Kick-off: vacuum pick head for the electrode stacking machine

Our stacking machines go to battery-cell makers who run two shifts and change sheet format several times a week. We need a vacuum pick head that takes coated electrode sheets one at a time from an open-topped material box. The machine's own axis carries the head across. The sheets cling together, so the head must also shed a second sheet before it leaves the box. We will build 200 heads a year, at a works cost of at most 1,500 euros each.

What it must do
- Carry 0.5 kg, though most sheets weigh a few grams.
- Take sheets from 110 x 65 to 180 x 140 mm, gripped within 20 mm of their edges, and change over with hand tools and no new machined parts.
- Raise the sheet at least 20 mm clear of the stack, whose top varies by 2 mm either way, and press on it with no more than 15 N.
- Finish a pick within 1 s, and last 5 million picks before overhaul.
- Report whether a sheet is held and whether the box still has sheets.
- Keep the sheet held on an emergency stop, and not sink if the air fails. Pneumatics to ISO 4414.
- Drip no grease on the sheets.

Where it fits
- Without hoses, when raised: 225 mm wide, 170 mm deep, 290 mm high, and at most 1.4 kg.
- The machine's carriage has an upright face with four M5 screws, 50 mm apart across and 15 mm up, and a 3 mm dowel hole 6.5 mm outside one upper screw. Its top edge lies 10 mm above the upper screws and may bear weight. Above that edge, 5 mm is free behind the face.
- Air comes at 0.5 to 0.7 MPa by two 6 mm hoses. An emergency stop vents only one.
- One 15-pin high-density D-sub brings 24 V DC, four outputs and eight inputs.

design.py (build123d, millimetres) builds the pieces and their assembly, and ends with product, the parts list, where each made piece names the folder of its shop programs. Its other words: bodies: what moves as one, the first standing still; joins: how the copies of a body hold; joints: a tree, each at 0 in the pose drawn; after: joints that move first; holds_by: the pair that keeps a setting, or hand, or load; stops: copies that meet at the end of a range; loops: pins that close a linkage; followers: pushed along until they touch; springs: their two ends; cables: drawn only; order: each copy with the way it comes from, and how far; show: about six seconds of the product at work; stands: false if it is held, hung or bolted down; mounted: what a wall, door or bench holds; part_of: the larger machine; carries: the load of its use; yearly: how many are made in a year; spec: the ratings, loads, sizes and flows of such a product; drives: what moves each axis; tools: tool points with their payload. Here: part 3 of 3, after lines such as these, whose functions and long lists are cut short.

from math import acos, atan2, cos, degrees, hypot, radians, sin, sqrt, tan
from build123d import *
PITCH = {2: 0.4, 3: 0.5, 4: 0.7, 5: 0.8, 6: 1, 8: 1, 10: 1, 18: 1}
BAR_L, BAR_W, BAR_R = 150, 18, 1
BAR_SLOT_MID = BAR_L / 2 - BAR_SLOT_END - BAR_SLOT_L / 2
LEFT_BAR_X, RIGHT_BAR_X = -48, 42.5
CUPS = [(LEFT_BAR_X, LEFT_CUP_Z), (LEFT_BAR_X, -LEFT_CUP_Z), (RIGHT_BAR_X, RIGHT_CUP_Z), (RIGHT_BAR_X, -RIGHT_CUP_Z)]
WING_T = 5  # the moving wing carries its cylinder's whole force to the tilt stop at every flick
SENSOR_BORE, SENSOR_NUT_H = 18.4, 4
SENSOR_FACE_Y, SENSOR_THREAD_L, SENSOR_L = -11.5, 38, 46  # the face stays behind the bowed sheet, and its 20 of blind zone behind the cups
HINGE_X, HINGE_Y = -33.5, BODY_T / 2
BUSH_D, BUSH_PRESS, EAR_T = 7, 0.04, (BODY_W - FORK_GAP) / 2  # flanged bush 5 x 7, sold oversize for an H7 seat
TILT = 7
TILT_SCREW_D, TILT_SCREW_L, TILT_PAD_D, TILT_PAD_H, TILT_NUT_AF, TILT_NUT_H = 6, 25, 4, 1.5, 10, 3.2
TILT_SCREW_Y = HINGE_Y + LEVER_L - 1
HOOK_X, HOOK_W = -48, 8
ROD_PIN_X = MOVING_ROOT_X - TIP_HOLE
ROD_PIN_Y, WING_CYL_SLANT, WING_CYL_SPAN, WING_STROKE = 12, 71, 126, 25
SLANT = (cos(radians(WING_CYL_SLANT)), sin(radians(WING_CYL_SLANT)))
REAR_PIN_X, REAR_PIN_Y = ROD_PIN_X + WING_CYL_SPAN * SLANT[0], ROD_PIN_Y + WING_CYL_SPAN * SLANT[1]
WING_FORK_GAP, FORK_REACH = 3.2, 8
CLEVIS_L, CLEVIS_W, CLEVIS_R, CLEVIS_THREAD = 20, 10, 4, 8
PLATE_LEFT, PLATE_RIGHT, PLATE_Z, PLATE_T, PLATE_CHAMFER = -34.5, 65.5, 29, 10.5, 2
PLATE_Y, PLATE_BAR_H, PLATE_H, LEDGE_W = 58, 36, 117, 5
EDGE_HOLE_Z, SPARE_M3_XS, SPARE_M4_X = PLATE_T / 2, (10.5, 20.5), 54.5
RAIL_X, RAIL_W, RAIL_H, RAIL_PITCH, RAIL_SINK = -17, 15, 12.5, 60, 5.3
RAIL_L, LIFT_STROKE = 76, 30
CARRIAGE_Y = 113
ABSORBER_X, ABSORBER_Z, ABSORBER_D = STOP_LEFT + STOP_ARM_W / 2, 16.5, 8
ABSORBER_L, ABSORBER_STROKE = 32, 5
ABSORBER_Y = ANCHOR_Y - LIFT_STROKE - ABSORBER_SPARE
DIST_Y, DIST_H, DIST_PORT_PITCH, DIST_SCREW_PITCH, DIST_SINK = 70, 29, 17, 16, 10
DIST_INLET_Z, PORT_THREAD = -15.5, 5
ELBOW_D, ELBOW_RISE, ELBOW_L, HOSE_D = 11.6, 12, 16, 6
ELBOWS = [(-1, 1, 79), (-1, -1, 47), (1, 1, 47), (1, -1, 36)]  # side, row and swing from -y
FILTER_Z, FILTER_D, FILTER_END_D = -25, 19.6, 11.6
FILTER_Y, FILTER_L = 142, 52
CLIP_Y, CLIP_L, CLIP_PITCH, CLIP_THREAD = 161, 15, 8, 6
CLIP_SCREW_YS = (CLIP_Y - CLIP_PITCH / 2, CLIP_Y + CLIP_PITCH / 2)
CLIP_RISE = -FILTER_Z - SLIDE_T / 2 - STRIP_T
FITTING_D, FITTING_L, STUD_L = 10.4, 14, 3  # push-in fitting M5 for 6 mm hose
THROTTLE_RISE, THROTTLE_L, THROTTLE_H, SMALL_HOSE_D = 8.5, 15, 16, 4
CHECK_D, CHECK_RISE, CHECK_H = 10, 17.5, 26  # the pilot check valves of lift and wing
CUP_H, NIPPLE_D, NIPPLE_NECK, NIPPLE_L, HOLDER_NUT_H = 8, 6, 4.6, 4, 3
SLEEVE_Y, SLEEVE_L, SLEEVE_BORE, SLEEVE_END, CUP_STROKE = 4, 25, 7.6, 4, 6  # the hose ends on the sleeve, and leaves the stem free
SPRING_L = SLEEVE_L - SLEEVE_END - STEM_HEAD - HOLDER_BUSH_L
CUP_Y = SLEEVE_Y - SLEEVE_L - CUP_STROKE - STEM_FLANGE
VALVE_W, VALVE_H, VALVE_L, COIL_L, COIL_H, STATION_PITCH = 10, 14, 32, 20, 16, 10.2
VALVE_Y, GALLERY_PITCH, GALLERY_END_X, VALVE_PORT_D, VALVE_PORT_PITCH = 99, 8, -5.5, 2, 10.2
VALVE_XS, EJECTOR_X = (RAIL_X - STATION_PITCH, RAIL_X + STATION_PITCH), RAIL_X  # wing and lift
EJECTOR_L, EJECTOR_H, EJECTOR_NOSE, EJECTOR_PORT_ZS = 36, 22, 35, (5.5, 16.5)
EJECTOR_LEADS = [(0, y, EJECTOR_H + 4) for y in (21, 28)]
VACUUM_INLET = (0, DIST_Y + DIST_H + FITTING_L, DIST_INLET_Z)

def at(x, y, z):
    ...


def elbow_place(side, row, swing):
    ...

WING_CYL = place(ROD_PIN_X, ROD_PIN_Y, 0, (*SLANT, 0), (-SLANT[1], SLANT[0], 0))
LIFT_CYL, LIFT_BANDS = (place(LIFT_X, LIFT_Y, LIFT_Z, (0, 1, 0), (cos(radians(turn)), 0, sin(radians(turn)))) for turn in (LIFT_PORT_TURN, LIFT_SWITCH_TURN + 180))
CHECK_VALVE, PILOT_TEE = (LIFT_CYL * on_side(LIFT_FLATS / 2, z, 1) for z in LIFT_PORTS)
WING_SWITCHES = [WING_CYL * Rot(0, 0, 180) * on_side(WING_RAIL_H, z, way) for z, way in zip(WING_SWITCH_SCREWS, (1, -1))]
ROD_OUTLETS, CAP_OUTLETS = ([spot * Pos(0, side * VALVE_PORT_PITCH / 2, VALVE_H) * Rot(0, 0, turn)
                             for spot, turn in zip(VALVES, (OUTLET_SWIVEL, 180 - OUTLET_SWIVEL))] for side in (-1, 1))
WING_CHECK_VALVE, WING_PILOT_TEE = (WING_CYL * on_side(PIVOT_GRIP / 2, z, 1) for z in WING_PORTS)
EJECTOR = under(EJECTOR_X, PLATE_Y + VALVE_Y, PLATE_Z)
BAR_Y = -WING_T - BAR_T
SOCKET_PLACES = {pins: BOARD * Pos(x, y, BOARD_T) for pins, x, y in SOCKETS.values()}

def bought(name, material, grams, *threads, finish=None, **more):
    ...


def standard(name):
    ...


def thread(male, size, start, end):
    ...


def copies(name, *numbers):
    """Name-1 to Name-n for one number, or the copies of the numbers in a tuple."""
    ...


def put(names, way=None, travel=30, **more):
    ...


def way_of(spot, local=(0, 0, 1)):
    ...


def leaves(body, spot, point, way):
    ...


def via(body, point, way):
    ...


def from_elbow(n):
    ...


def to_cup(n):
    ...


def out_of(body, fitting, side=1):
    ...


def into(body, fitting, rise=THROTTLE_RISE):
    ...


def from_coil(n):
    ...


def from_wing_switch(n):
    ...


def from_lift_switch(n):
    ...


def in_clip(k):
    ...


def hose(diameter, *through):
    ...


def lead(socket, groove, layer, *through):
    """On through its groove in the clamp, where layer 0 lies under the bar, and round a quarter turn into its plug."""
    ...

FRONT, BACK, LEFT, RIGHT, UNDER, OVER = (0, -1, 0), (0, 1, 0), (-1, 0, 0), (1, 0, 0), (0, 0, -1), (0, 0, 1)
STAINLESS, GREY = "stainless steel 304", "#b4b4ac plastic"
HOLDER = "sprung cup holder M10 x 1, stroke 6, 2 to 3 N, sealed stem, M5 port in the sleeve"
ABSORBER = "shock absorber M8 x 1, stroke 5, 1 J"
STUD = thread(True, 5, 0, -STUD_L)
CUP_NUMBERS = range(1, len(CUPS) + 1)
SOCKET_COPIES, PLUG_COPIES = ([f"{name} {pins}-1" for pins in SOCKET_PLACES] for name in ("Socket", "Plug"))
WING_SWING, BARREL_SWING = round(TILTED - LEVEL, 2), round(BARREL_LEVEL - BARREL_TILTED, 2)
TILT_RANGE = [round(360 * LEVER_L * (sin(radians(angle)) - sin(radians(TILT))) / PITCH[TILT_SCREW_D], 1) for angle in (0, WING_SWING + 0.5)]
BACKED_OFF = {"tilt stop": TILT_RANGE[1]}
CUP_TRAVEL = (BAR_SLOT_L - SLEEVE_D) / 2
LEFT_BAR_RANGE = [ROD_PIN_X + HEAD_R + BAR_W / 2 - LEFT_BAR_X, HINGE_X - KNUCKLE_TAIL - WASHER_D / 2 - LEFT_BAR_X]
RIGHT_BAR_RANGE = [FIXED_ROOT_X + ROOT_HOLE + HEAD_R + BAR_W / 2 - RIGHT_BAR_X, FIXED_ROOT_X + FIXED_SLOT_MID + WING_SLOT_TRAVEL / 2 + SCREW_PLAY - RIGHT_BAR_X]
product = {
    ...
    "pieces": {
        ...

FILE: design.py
        "Rod clevis": bought("rod clevis M4, gap 4, pin 3.3", "aluminium 6061-T6", 4, thread(False, 4, CLEVIS_L, FORK_REACH), finish="anodised aluminium"),
        "Absorber": bought(ABSORBER, STAINLESS, 9, thread(True, 8, 0, -ABSORBER_L)),
        "Absorber plunger": bought(ABSORBER, STAINLESS, 1),
        "Absorber nut": bought("lock nut M8 x 1, 12 across flats", STAINLESS, 1.7, thread(False, 8, 0, 3)),
        "Throttle": bought("one-way throttle M5, meters the air that comes in by its stud, push-in for 4 mm hose", "PBT-GF30", 3.5, STUD, finish=GREY),
        "Check valve": bought("pilot-operated check valve M5 with exhaust throttle and hand release, push-in for 4 mm hose", "PBT-GF30", 12, STUD, finish=GREY),
        "Pilot tee": bought("swivel push-in tee M5 for 4 mm hose", "PBT-GF30", 3.5, STUD, finish=GREY),
        "Valve elbow": bought("swivel push-in elbow M5 for 4 mm hose", "PBT-GF30", 2.5, STUD, finish=GREY),
        "Tilt screw": bought("socket set screw M6 x 25 with an acetal pad", STAINLESS, 4.2, thread(True, TILT_SCREW_D, TILT_PAD_H, TILT_PAD_H + TILT_SCREW_L)),
        "Lift switch": bought("magnetic cylinder switch 24 V PNP 50 mA, in a holder for a band", "PBT-GF30", 3, finish=GREY),
        "Switch band": bought("switch band clip for a 16 mm cylinder", STAINLESS, 0.7, flexible=True),
        "Wing switch": bought("magnetic cylinder switch 24 V PNP 50 mA for rail mounting", "PBT-GF30", 2, finish=GREY),
        "Valve": bought("5/2 solenoid valve, 10 wide, 24 V 0.55 W, spring return, with gasket, M5 outlets", "aluminium 6061-T6", 22,
                        *[thread(False, 5, *[(0, i * VALVE_PORT_PITCH / 2, z) for z in (VALVE_H, VALVE_H - STUD_L - 1)]) for i in (-1, 1)], finish="anodised aluminium"),
        "Ejector": bought("vacuum ejector, 10 wide, nozzle 0.7, -85 kPa, with supply and blow-off valves 24 V 0.55 W, silencer and vacuum switch",
                          "PBT-GF30", 46, finish=GREY),
        "Silencer": bought("sintered exhaust silencer M3", STAINLESS, 0.6, thread(True, 3, 0, -STUD_L)),
        **{name: bought("straight push-in fitting M5 for 6 mm hose, with gasket", STAINLESS, 3.4, STUD) for name in ("Air inlet", "Vacuum inlet", "Holder fitting")},
        "Elbow": bought("swivel push-in elbow M5 for 6 mm hose", "PBT-GF30", 4.4, STUD, finish="#8c8c88 plastic"),
        "Filter": bought("in-line vacuum filter, 10 micron, push-in for 6 mm hose", "PC", 12, finish=GREY),
        "Filter clip": bought("holding clip for a 20 mm in-line filter, with two M3 steel inserts", "acetal (POM)", 4,
                              *[thread(False, 3, (0, CLIP_RISE, y - CLIP_Y), (0, CLIP_RISE - CLIP_THREAD, y - CLIP_Y)) for y in CLIP_SCREW_YS], finish=GREY),
        "Cable clip": bought("P-clip for a 5 mm bundle, M3", "PA6", 0.4, finish=GREY),
        "Sheet sensor": bought("ultrasonic echo sensor M18 x 1, 20 to 150 mm, 24 V 40 mA, two PNP outputs", STAINLESS, 28, thread(True, 18, 0, SENSOR_THREAD_L)),
        "Sensor nut": bought("sensor nut M18 x 1, 24 across flats", STAINLESS, 7, thread(False, 18, 0, SENSOR_NUT_H)),
        "Holder sleeve": bought(HOLDER, STAINLESS, 6.5, thread(True, 10, 0, SLEEVE_L), thread(False, 5, 0, SLEEVE_END)),
        "Holder stem": bought(HOLDER, "aluminium 6061-T6", 1.7, finish="anodised aluminium"),
        "Holder bush": bought(HOLDER, "acetal (POM)", 0.1, finish="white plastic"),
        "Holder spring": bought(HOLDER, "stainless spring steel 301", 0.25, finish="stainless steel"),
        **{name: bought("thin nut M10 x 1, 14 across flats", STAINLESS, 2.1, thread(False, 10, 0, HOLDER_NUT_H)) for name in ("Front nut", "Rear nut", "Nose nut")},
        "Cup": bought("flat suction cup 15, conductive silicone", "silicone", 0.6, finish="#b4b4ac rubber"),
        "Hinge bush": bought("flanged polymer bush 5 x 7 x 5.5, flange 10 x 0.5", "acetal (POM)", 0.2, finish="#b4b4ac plastic"),
        "Foam strip": bought("self-adhesive foam sealing strip 4 x 5", "foam", 0.1, finish="black rubber"),
        "Hinge ring": bought("crescent retaining ring for a 5 mm shaft", "stainless spring steel 301", 0.06, finish="stainless steel", flexible=True),
        "Pivot ring": bought("crescent retaining ring for a 3.3 mm shaft", "stainless spring steel 301", 0.02, finish="stainless steel", flexible=True),
        "Host plug": bought("D-sub plug, 15 pins, high density, right angle, 3 A", "PBT-GF30", 7, finish="steel"),
        **{f"Socket {n}": bought(f"JST PH header, {n} pins, 2 A", "PA6", 0.15, finish="white plastic") for n in SOCKET_PLACES},
        **{f"Plug {n}": bought(f"JST PH keyed plug, {n} pins, 2 A", "PA6", 0.15, finish="white plastic") for n in SOCKET_PLACES},
        **{name: standard("ISO4762 M4x10") for name in ("Plate screw", "Carriage screw")},
        **{name: standard("ISO4762 M4x16") for name in ("Rail screw", "Block screw")},
        **{name: standard("ISO4762 M4x12") for name in ("Stop screw", "Anchor screw", "Root screw", "Tip screw", "Bar screw")},
        **{name: standard("ISO7380 M4x10") for name in ("Tray screw", "Foot screw")},
        **{name: standard("ISO7380 M3x8") for name in ("Carrier screw", "Strip screw", "Clip screw", "Cable clip screw")},
        "Body screw": standard("ISO4762 M5x12"),
        "Distributor screw": standard("ISO4762 M3x12"),
        "Cover screw": standard("ISO4762 M3x8"),
        "Valve screw": standard("ISO4762 M2x20"),
        "Switch screw": standard("ISO4762 M2x5"),
        "Knuckle screw": standard("ISO10642 M4x12"),
        **{name: standard("ISO4026 M3x6") for name in ("Set screw", "Push screw")},
        "Clamp screw": standard("TAPPING 2.9x9.5"),
        "Bar washer": bought("conical spring washer DIN 6796 for M4", "stainless spring steel 301", 0.4, finish="stainless steel"),
        "Lift rod nut": standard("ISO4035 M5"),
        "Tilt nut": standard("ISO4035 M6"),
        "Wing rod nut": standard("ISO4035 M4"),
        "Host dowel": standard("ISO2338 3x10"),
        **{name: standard("ISO2338 2x6") for name in ("Body dowel", "Anchor dowel")},
        "Standoff": standard("STANDOFF M3x5"),
    },
    "bodies": {
        "frame": ["Rear plate-1"],
        "plunger": ["Absorber plunger-1"],
        "slide": ["Slide plate-1", "Carriage-1", "Lift rod-1", "Rod block-1", "Fork body-1", "Sensor plate-1", "Sheet sensor-1", "Fixed wing-1",
                  "Cylinder anchor-1", "Distributor-1", "Vacuum inlet-1", "Filter strip-1", "Filter clip-1", "Filter-1", "Cable clip-1", "Cable clip screw-1",
                  "Rod head-1", "Lift rod nut-1", "Tilt nut-1", "Pivot bush-2", *copies("Plate screw", 4), *copies("Elbow", 4),
                  *[c for name in ("Push screw", "Carriage screw", "Block screw", "Body dowel", "Body screw", "Sensor nut", "Root screw", "Hinge bush",
                                   "Anchor dowel", "Anchor screw", "Distributor screw", "Strip screw", "Clip screw") for c in copies(name, 2)]],
        "tilt screw": ["Tilt screw-1"],
        "wing": ["Moving wing-1", "Knuckle-1", "Hinge pin-1", "Set screw-1", "Tip bracket-1", "Pivot bush-1",
                 *copies("Hinge ring", 2), *copies("Knuckle screw", 2), *copies("Tip screw", 2)],
        "barrel": ["Wing cylinder-1", "Pivot pin-2", *copies("Pivot ring", (3, 4)), *copies("Wing switch", 2), *copies("Switch screw", 2), "Check valve-2", "Pilot tee-2"],
        "rod": ["Wing rod-1", "Rod clevis-1", "Wing rod nut-1", "Pivot pin-1", *copies("Pivot ring", 2)],
        "left bar": ["Crossbar-1", *copies("Bar screw", (1, 2)), *copies("Bar washer", (1, 2))],
        "right bar": ["Crossbar-2", *copies("Bar screw", (3, 4)), *copies("Bar washer", (3, 4))],
        **{f"holder {n}": [f"{name}-{n}" for name in ("Holder sleeve", "Holder bush", "Holder spring", "Holder fitting", "Front nut", "Rear nut")] for n in CUP_NUMBERS},
        **{f"cup {n}": [f"{name}-{n}" for name in ("Holder stem", "Cup")] for n in CUP_NUMBERS},
    },

    "joins": [
        ["Host dowel-1", "Rear plate-1", "press"],
        ["Filter-1", "Filter clip-1", "clamp"],
        *[[c, "Fork body-1", "press"] for c in copies("Hinge bush", 2)],
        ["Pivot bush-1", "Tip bracket-1", "press"],
        ["Pivot bush-2", "Cylinder anchor-1", "press"],
        ["Foam strip-1", "Board carrier-1", "glue"],
        *[[f"Switch band-{n}", other, "clamp"] for n in (1, 2) for other in ("Lift cylinder-1", f"Lift switch-{n}")],
        *[[c, "Board carrier-1", "press"] for c in copies("Standoff", 4)],
        *[[c, "Junction board-1", "solder"] for c in ["Host plug-1", *SOCKET_COPIES]],
        *[[*pair, "press"] for pair in zip(PLUG_COPIES, SOCKET_COPIES)],  # a friction lock that a hand undoes
        *[[f"Cup-{n}", f"Holder stem-{n}", "snap"] for n in CUP_NUMBERS],
    ],
    "joints": [
        {"name": "lift", "type": "slide", "on": "frame", "moves": "slide", "at": at(RAIL_X, CARRIAGE_Y, PLATE_Z - RAIL_H / 2), "axis": FRONT, "range": [0, LIFT_STROKE]},
        {"name": "wing", "type": "hinge", "on": "slide", "moves": "wing", "at": at(HINGE_X, HINGE_Y, 0), "axis": OVER, "range": [0, WING_SWING], "after": BACKED_OFF},
        {"name": "swivel", "type": "hinge", "on": "slide", "moves": "barrel", "at": at(REAR_PIN_X, REAR_PIN_Y, 0), "axis": OVER, "range": [0, BARREL_SWING],
         "after": BACKED_OFF},
        {"name": "stroke", "type": "slide", "on": "barrel", "moves": "rod", "at": at(ROD_PIN_X, ROD_PIN_Y, 0), "axis": [-SLANT[0], -SLANT[1], 0], "range": [0, WING_STROKE],
         "after": BACKED_OFF},
        {"name": "tilt stop", "type": "screw", "on": "slide", "moves": "tilt screw", "at": at(HOOK_X, TILT_SCREW_Y, 0), "axis": LEFT, "pitch": PITCH[TILT_SCREW_D],
         "range": TILT_RANGE, "holds_by": ["Tilt nut-1", "Slide plate-1"]},
        {"name": "absorber", "type": "slide", "on": "frame", "moves": "plunger", "at": at(ABSORBER_X, ABSORBER_Y, ABSORBER_Z), "axis": FRONT,
         "range": [0, ABSORBER_STROKE]},
        {"name": "left bar", "type": "slide", "on": "wing", "moves": "left bar", "at": at(LEFT_BAR_X, -WING_T, 0), "axis": RIGHT, "range": LEFT_BAR_RANGE,
         "holds_by": ["Crossbar-1", "Moving wing-1"]},
        {"name": "right bar", "type": "slide", "on": "slide", "moves": "right bar", "at": at(RIGHT_BAR_X, -WING_T, 0), "axis": RIGHT, "range": RIGHT_BAR_RANGE,
         "holds_by": ["Crossbar-2", "Fixed wing-1"]},
        *[{"name": f"cup setting {n}", "type": "slide", "on": "left bar" if x < 0 else "right bar", "moves": f"holder {n}", "at": at(x, BAR_Y, z),
           "axis": OVER if z > 0 else UNDER, "range": [BAR_SLOT_MID - abs(z) + i * CUP_TRAVEL for i in (-1, 1)],
           "holds_by": [f"Front nut-{n}", f"Crossbar-{1 if x < 0 else 2}"]} for n, (x, z) in enumerate(CUPS, 1)],
        *[{"name": f"cup spring {n}", "type": "slide", "on": f"holder {n}", "moves": f"cup {n}", "at": at(x, SLEEVE_Y, z), "axis": BACK,
           "range": [0, CUP_STROKE]} for n, (x, z) in enumerate(CUPS, 1)],
    ],
    "loops": [{"between": ["rod", "wing"], "at": at(ROD_PIN_X, ROD_PIN_Y, 0), "axis": OVER}],
    "followers": [{"joint": "absorber", "between": ["Absorber plunger-1", "Cylinder anchor-1"], "toward": -1}],
    "stops": [
        *[{"joint": "lift", "at": end, "between": ["Lift rod-1", "Lift cylinder-1"]} for end in (0, LIFT_STROKE)],
        *[{"joint": "wing", "at": end, "between": ["Wing rod-1", "Wing cylinder-1"]} for end in (0, WING_SWING)],
        {"joint": "tilt stop", "at": TILT_RANGE[0], "between": ["Tilt screw-1", "Knuckle-1"]},
        {"joint": "left bar", "at": LEFT_BAR_RANGE[0], "between": ["Crossbar-1", "Tip screw-1"]},
        {"joint": "left bar", "at": LEFT_BAR_RANGE[1], "between": ["Bar washer-1", "Knuckle-1"]},
        {"joint": "right bar", "at": RIGHT_BAR_RANGE[0], "between": ["Crossbar-2", "Root screw-1"]},
        {"joint": "right bar", "at": RIGHT_BAR_RANGE[1], "between": ["Bar screw-3", "Fixed wing-1"]},
        *[{"joint": f"cup setting {n}", "at": BAR_SLOT_MID - abs(z) + i * CUP_TRAVEL, "between": [f"Holder sleeve-{n}", f"Crossbar-{1 if x < 0 else 2}"]}
          for n, (x, z) in enumerate(CUPS, 1) for i in (-1, 1)],
        *[{"joint": f"cup spring {n}", "at": end, "between": [f"Holder stem-{n}", f"{name}-{n}"]}
          for n in CUP_NUMBERS for end, name in ((0, "Holder bush"), (CUP_STROKE, "Holder sleeve"))],
    ],
    "springs": [{"copy": f"Holder spring-{n}", "from": [f"holder {n}", at(x, SLEEVE_Y - SLEEVE_END, z)],
                 "to": [f"cup {n}", at(x, SLEEVE_Y - SLEEVE_END - SPRING_L, z)]} for n, (x, z) in enumerate(CUPS, 1)],
    # At 0.5 MPa (rated) and 0.7 MPa (peak) on the rod side, less a tenth for the seals.
    # The wing's lever is 60 at its shortest, and a fifth of its torque is allowed for the linkage's friction.
    "drives": [
        {"joint": "lift", "by": ["Lift cylinder-1", "Lift rod-1"], "rated": 81, "peak": 114, "speed": 300},
        {"joint": "wing", "by": ["Wing cylinder-1", "Wing rod-1"], "rated": 1.4, "peak": 2.0, "speed": 150},
    ],
    # Inside their lips the four cups hold 35 N at -60 kPa, seven times the rated load.
    "carries": [{"on": copies("Cup", len(CUPS)), "newtons": 5, "way": FRONT}],
    "tools": [{"on": "Cup-3", "at": at(0, CUP_Y - CUP_H, 0), "payload_kg": 0.5}],  # all four cups share it
    # Supply: one rail of 24 V DC from the host's PLC, 0.22 A with everything on, through Host plug-1 and the board's 350 mA resettable fuse.
    # Four PLC outputs (0.5 A each, a diode across each 23 mA coil) drive the lift valve, the wing valve, and the ejector's supply and blow-off valves.
    # Eight PLC inputs read the four cylinder switches (10 mA each), and two outputs each of the sheet sensor and the vacuum switch (40 mA each).
    # Each has a lead of its own, through the clamp on the cover to its group's plug; plugs and 0.14 mm2 cores bear 2 A.
    # The sheet sensor sends and hears its own echo: one output says that a sheet hangs on the cups (21 to 30 away), the other that the stack lies below.
    # Air at 0.5 MPa comes from the host to Air inlet-1 and, on a branch of its own, to the ejector.
    # With its coil off, each valve feeds its cylinder's rod end: the lift is up and the wing level.
    # The head runs inside the host's guard. Its stop button drops the lift and wing outputs and vents their air; the ejector's branch stays on, so that no sheet falls.
    # Check valve-1 lets air out of the lift's rod end only while Pilot tee-1 has pressure, so the slide cannot sink on a stop, an air loss or a burst hose.
    # Check valve-2 and Pilot tee-2 do the same for the wing.
    # Throttle-1 and Throttle-2 meter the air into the rod ends, so wing and lift come home at their set speed even from empty chambers:
    # at 300 mm/s slide and payload bring 0.05 J to the bumper. The check valves' own throttles set the speeds down.
    # The cups' hoses are soft polyurethane, and are cut to length when bars and cups are set for a sheet. The lift's hoses stay on the frame, beside the slide's track.
    "cables": [
        hose(HOSE_D, from_elbow(2), via("slide", (-41, 47, -40), (-6, -3, -1)), via("slide", (-68, 43, -29), (-7, 2, 9)),
             via("slide", (-70, 49, -1), (5, 1, 9)), via("slide", (-61, 45, 12), (7, -7, 8)), to_cup(1)),
        hose(HOSE_D, from_elbow(1), via("slide", (-31, 84, -43), (-5, -5, -6)), via("slide", (-45, 71, -48), (-8, -7, 2)),
             via("slide", (-57, 51, -34), (0, -8, 5)), to_cup(2)),
        hose(HOSE_D, from_elbow(3), via("slide", (34, 61, -34), (6, -9, 1)), via("slide", (46, 46, -21), (4, -3, 9)),
             via("slide", (46, 40, 16), (-2, -5, 8)), to_cup(3)),
        hose(HOSE_D, from_elbow(4), via("slide", (33, 45, -29), (5, -7, 0)), to_cup(4)),
        hose(HOSE_D, via("slide", VACUUM_INLET, BACK), via("slide", (0, 129, -21), (0, 8, -5)), via("slide", (0, FILTER_Y, FILTER_Z), BACK)),
        hose(HOSE_D, via("slide", (0, FILTER_Y + FILTER_L, FILTER_Z), BACK), via("slide", (6, 242, -28), (-1, 9, 5)),
             via("slide", (-1, 254, -11), (-5, 1, 9)), via("slide", (-13, 243, 9), (-4, -9, 5)),
             leaves("frame", EJECTOR, (0, EJECTOR_NOSE, EJECTOR_PORT_ZS[1]), FRONT)),
        hose(SMALL_HOSE_D, out_of("frame", ROD_OUTLETS[0]), via("slide", (-79, 177, 3), (-8, -5, -1)), via("barrel", (-89, 128, 4), (-1, -6, 0)),
             into("barrel", WING_CHECK_VALVE, CHECK_RISE)),
        hose(SMALL_HOSE_D, out_of("frame", CAP_OUTLETS[0]), via("slide", (-80, 186, 0), (-4, -3, -1)), via("slide", (-86, 177, -2), (-2, -8, -1)),
             into("barrel", WING_PILOT_TEE)),
        hose(SMALL_HOSE_D, out_of("barrel", WING_PILOT_TEE, -1), into("barrel", WING_CHECK_VALVE)),
        hose(SMALL_HOSE_D, out_of("frame", ROD_OUTLETS[1]), via("frame", (16, 164, 5), (7, 0, -2)), via("frame", (34, 148, -4), (2, -5, -1)),
             into("frame", CHECK_VALVE, CHECK_RISE)),
        hose(SMALL_HOSE_D, out_of("frame", CAP_OUTLETS[1]), via("frame", (20, 179, 5), (6, 1, -1)), via("frame", (32, 176, 3), (9, -7, -2)),
             into("frame", PILOT_TEE)),
        hose(SMALL_HOSE_D, out_of("frame", PILOT_TEE, -1), into("frame", CHECK_VALVE)),
        lead("slide", "sensor", 0, via("slide", (0, SENSOR_FACE_Y + SENSOR_L, 0), BACK), via("slide", (-16, 55, -13), (-5, 4, -1)),
             via("slide", (-29, 66, -12), (-6, 7, 1)), *in_clip(0), via("slide", (-35, 167, -10), (1, 8, 1)), via("slide", (-20, 219, -7), (3, 4, 1)),
             via("frame", (22, 205, 14), (8, -9, 4))),
        lead("slide", "wing switches", 0, from_wing_switch(1), via("slide", (-45, 92, -7), (3, 7, -1)), *in_clip(1),
             via("slide", (-31, 153, -10), (4, 9, -2)), via("slide", (4, 216, -8), (9, 6, 4)), via("frame", (27, 202, 11), (2, -2, 3))),
        lead("slide", "wing switches", 1, from_wing_switch(2), via("slide", (-47, 93, -2), (5, -1, -4)), via("slide", (-42, 95, -6), (5, 6, -4)),
             *in_clip(2), via("slide", (-24, 165, -10), (1, 3, 0)), via("slide", (4, 219, -6), (7, 5, 3)), via("frame", (27, 204, 13), (5, -7, 7))),
        lead("lift switches", "lift switches", 0, from_lift_switch(1), via("frame", (42, 120, 15), (4, 7, -2)),
             via("frame", (40, 153, 14), (-2, 9, 1))),
        lead("lift switches", "lift switches", 1, from_lift_switch(2), via("frame", (39, 157, 18), (-1, 9, 0))),
        lead("valves", "valves", 0, from_coil(1), via("frame", (-5, 199, 0), (9, 4, 0)), via("frame", (19, 204, 8), (8, -5, 8))),
        lead("valves", "valves", 1, from_coil(2), via("frame", (7, 198, 2), (6, 4, 1)), via("frame", (21, 201, 14), (4, -5, 7))),
        lead("ejector", "ejector", 0, leaves("frame", EJECTOR, EJECTOR_LEADS[0], OVER), via("frame", (-13, 183, -6), (8, 9, -6)),
             via("frame", (1, 197, -3), (9, 7, 6)), via("frame", (16, 202, 11), (8, -5, 9))),
        lead("ejector", "ejector", 1, leaves("frame", EJECTOR, EJECTOR_LEADS[1], OVER), via("frame", (-15, 187, -3), (8, 7, -9)),
             via("frame", (7, 201, 5), (9, 4, 9)), via("frame", (15, 202, 13), (8, -3, 8))),
    ],
    # Screws in metal and rod nuts go in with a medium threadlocker, and air fittings on their own gaskets.
    "order": [
        put("Rear plate-1"),
        put("Host dowel-1", OVER),
        put("Rail-1", UNDER),
        put(copies("Rail screw", 2), UNDER),
        put("Cylinder foot-1", UNDER),
        put(copies("Foot screw", 2), UNDER),
        {"group": "lift cylinder", "steps": [
            put(["Lift cylinder-1", "Lift rod-1"]),
            put(copies("Switch band", 2), in_place="opened"),
            put(copies("Lift switch", 2), way_of(LIFT_BANDS, LEFT)),
            put(["Check valve-1", "Pilot tee-1"], way_of(CHECK_VALVE))]},
        put("@lift cylinder", UNDER, 60, path=[[0, 32, 0], [0, 0, -60]]),
        put("Nose nut-1", FRONT, 50),
        put("Lift rod nut-1", FRONT),
        put("Rod head-1", FRONT),
        *[put(c, UNDER) for c in ("Valve-1", "Valve-2", "Ejector-1")],
        put(copies("Valve screw", 6), UNDER, 40),
        put([*copies("Valve elbow", 2), *copies("Throttle", 2)], UNDER),
        put("Air inlet-1", LEFT),
        put(copies("Silencer", 2), LEFT),
        {"group": "board", "steps": [
            put("Junction board-1"),
            put(["Host plug-1", *SOCKET_COPIES], UNDER)]},
        {"group": "junction box", "steps": [
            put("Board carrier-1"),
            put(copies("Standoff", 4), OVER),
            put("Foam strip-1", UNDER),
            put("@board", UNDER),
            put("Board cover-1", UNDER),
            put(copies("Cover screw", 4), UNDER)]},
        put("@junction box", OVER),
        put(copies("Carrier screw", 2), OVER),
        {"group": "fixed wing", "steps": [
            put("Fixed wing-1"),
            put("Crossbar-2", FRONT),
            put(copies("Bar washer", (3, 4)), BACK),
            put(copies("Bar screw", (3, 4)), BACK)]},
        {"group": "wing cylinder", "steps": [
            put(["Wing cylinder-1", "Wing rod-1"]),
            put("Wing rod nut-1", way_of(WING_CYL, UNDER)),
            put("Rod clevis-1", way_of(WING_CYL, UNDER)),
            put(copies("Wing switch", 2), way_of(WING_SWITCHES[0])),
            put(copies("Switch screw", 2), way_of(WING_SWITCHES[0])),
            put(["Check valve-2", "Pilot tee-2"], way_of(WING_CHECK_VALVE))]},
        {"group": "anchor", "steps": [
            put("Cylinder anchor-1"),
            put("Pivot bush-2", OVER),
            put("@wing cylinder", LEFT, 40),
            put("Pivot pin-2", UNDER),
            put(copies("Pivot ring", (3, 4)), LEFT, 10)]},
        {"group": "tip", "steps": [
            put("Tip bracket-1"),
            put("Pivot bush-1", OVER)]},
        {"group": "head", "steps": [
            put("Fork body-1"),
            *[put(f"Hinge bush-{n}", path=[[0, 0, side * (EAR_T + 1)], [-20, 0, 0]]) for n, side in ((1, -1), (2, 1))],
            put(copies("Body dowel", 2), BACK),
            put("Knuckle-1", LEFT),
            put("Hinge pin-1", OVER, 50),
            put(copies("Hinge ring", 2), FRONT, 10),
            put("Set screw-1", LEFT),
            put("Moving wing-1", FRONT),
            put(copies("Knuckle screw", 2), FRONT),
            put("@tip", BACK),
            put(copies("Tip screw", 2), FRONT),
            put("Crossbar-1", FRONT),
            put(copies("Bar washer", 2), BACK),
            put(copies("Bar screw", 2), BACK),
            put("Slide plate-1", BACK),
            put(copies("Body screw", 2), FRONT),
            put("Tilt screw-1", LEFT),
            put("Tilt nut-1", LEFT),
            put("Carriage-1", OVER),
            put(copies("Push screw", 2), RIGHT),
            put(copies("Carriage screw", 2), UNDER),
            put("Sensor plate-1", FRONT),
            put(copies("Plate screw", 4), FRONT),
            put("Sheet sensor-1", FRONT, 60),
            put("Sensor nut-1", FRONT),
            put("Sensor nut-2", path=[[0, 25, 0], [0, 0, -40]]),
            put("@fixed wing", FRONT),
            put(copies("Root screw", 2), FRONT),
            *[put([f"{name}-{n}" for name in ("Holder sleeve", "Holder bush", "Holder spring", "Holder stem")], FRONT, 50) for n in CUP_NUMBERS],
            put(copies("Front nut", 4), FRONT),
            put(copies("Rear nut", 4), BACK, 15),
            put(copies("Holder fitting", 4), BACK, 15),
            put(copies("Cup", 4), FRONT),
            put(copies("Anchor dowel", 2), BACK),
            put("@anchor", BACK, 130),
            put(copies("Anchor screw", 2), BACK),
            put("Pivot pin-1", UNDER),
            put(copies("Pivot ring", 2), LEFT, 10)]},
        put("@head", FRONT, 100),
        {"group": "stop", "steps": [
            put("Stop bracket-1"),
            put(["Absorber-1", "Absorber plunger-1"], FRONT, 40),
            put("Absorber nut-1", BACK)]},
        put("@stop", LEFT),
        put(copies("Stop screw", 2), LEFT),
        put("Drip tray-1", path=[[0, -5, 0], [0, 0, 40]]),
        put(copies("Tray screw", 2), FRONT),
        put("Rod block-1", OVER, 40),
        put(copies("Block screw", 2), UNDER),
        {"group": "filter", "steps": [
            put("Filter strip-1"),
            put("Filter clip-1", UNDER),
            put(copies("Clip screw", 2), OVER),
            put("Filter-1", BACK, 60)]},
        put("@filter", UNDER),
        put(copies("Strip screw", 2), UNDER),
        {"group": "distributor", "steps": [
            put("Distributor-1"),
            put(copies("Elbow", (1, 2)), LEFT),
            put(copies("Elbow", (3, 4)), RIGHT),
            put("Vacuum inlet-1", BACK)]},
        put("@distributor", UNDER),
        put(copies("Distributor screw", 2), UNDER),
        put("Cable clip-1", UNDER),
        put("Cable clip screw-1", UNDER),
        put(PLUG_COPIES, UNDER, 8),
        put("Lead clamp-1", UNDER),
        put(copies("Clamp screw", 2), UNDER),
    ],
    "show": [
        {"move": {"lift": LIFT_STROKE}, "seconds": 0.7},
        {"move": {f"cup spring {n}": 4 for n in CUP_NUMBERS}, "seconds": 0.3},
        {"move": {"lift": 0, **{f"cup spring {n}": 0 for n in CUP_NUMBERS}}, "seconds": 0.7},
        *[{"move": {"wing": angle}, "seconds": 0.3} for angle in (TILT, 0, TILT, 0)],
        {"move": {"lift": LIFT_STROKE}, "seconds": 0.7},
        {"move": {"lift": 0, **BACKED_OFF}, "seconds": 0.9},
        *[{"move": {"wing": angle}, "seconds": 0.7} for angle in (WING_SWING, 0)],
    ],
    "spec": {
        "grams": 1200, "size": [207, None, BAR_L], "volts": 24, "mates": [["Rear plate-1", "M5"]],
        "loads": [{"joint": "lift", "newtons": 127}, {"joint": "wing", "newton_metres": 3.3}, {"in": "Rear plate-1", "bar": 7}],  # full bores at 0.7 MPa, less the seals
        "work": [{"drive": "stroke", "by": "fluid", "out": "wing", "travel": WING_SWING, "newtons": 1400, "rated": 30}],
        "flows": [
            *[{"of": "air", "bar": 7, "in": at(PLATE_LEFT - FITTING_L / 2, PLATE_Y + VALVE_Y, PLATE_Z + EDGE_HOLE_Z),
               "out": at(x, PLATE_Y + VALVE_Y, PLATE_Z - 2), "bore": 1.5} for x in VALVE_XS],
            # This 0.85 bar lies below the room's pressure, not above it
            *[{"of": "air", "bar": 0.85, "in": leaves("slide", elbow_place(*row), (ELBOW_L / 2, 0, ELBOW_RISE), RIGHT)[1],
               "out": at(0, DIST_Y + DIST_H + FITTING_L / 2, DIST_INLET_Z), "bore": 2} for row in ELBOWS]],
    },
}
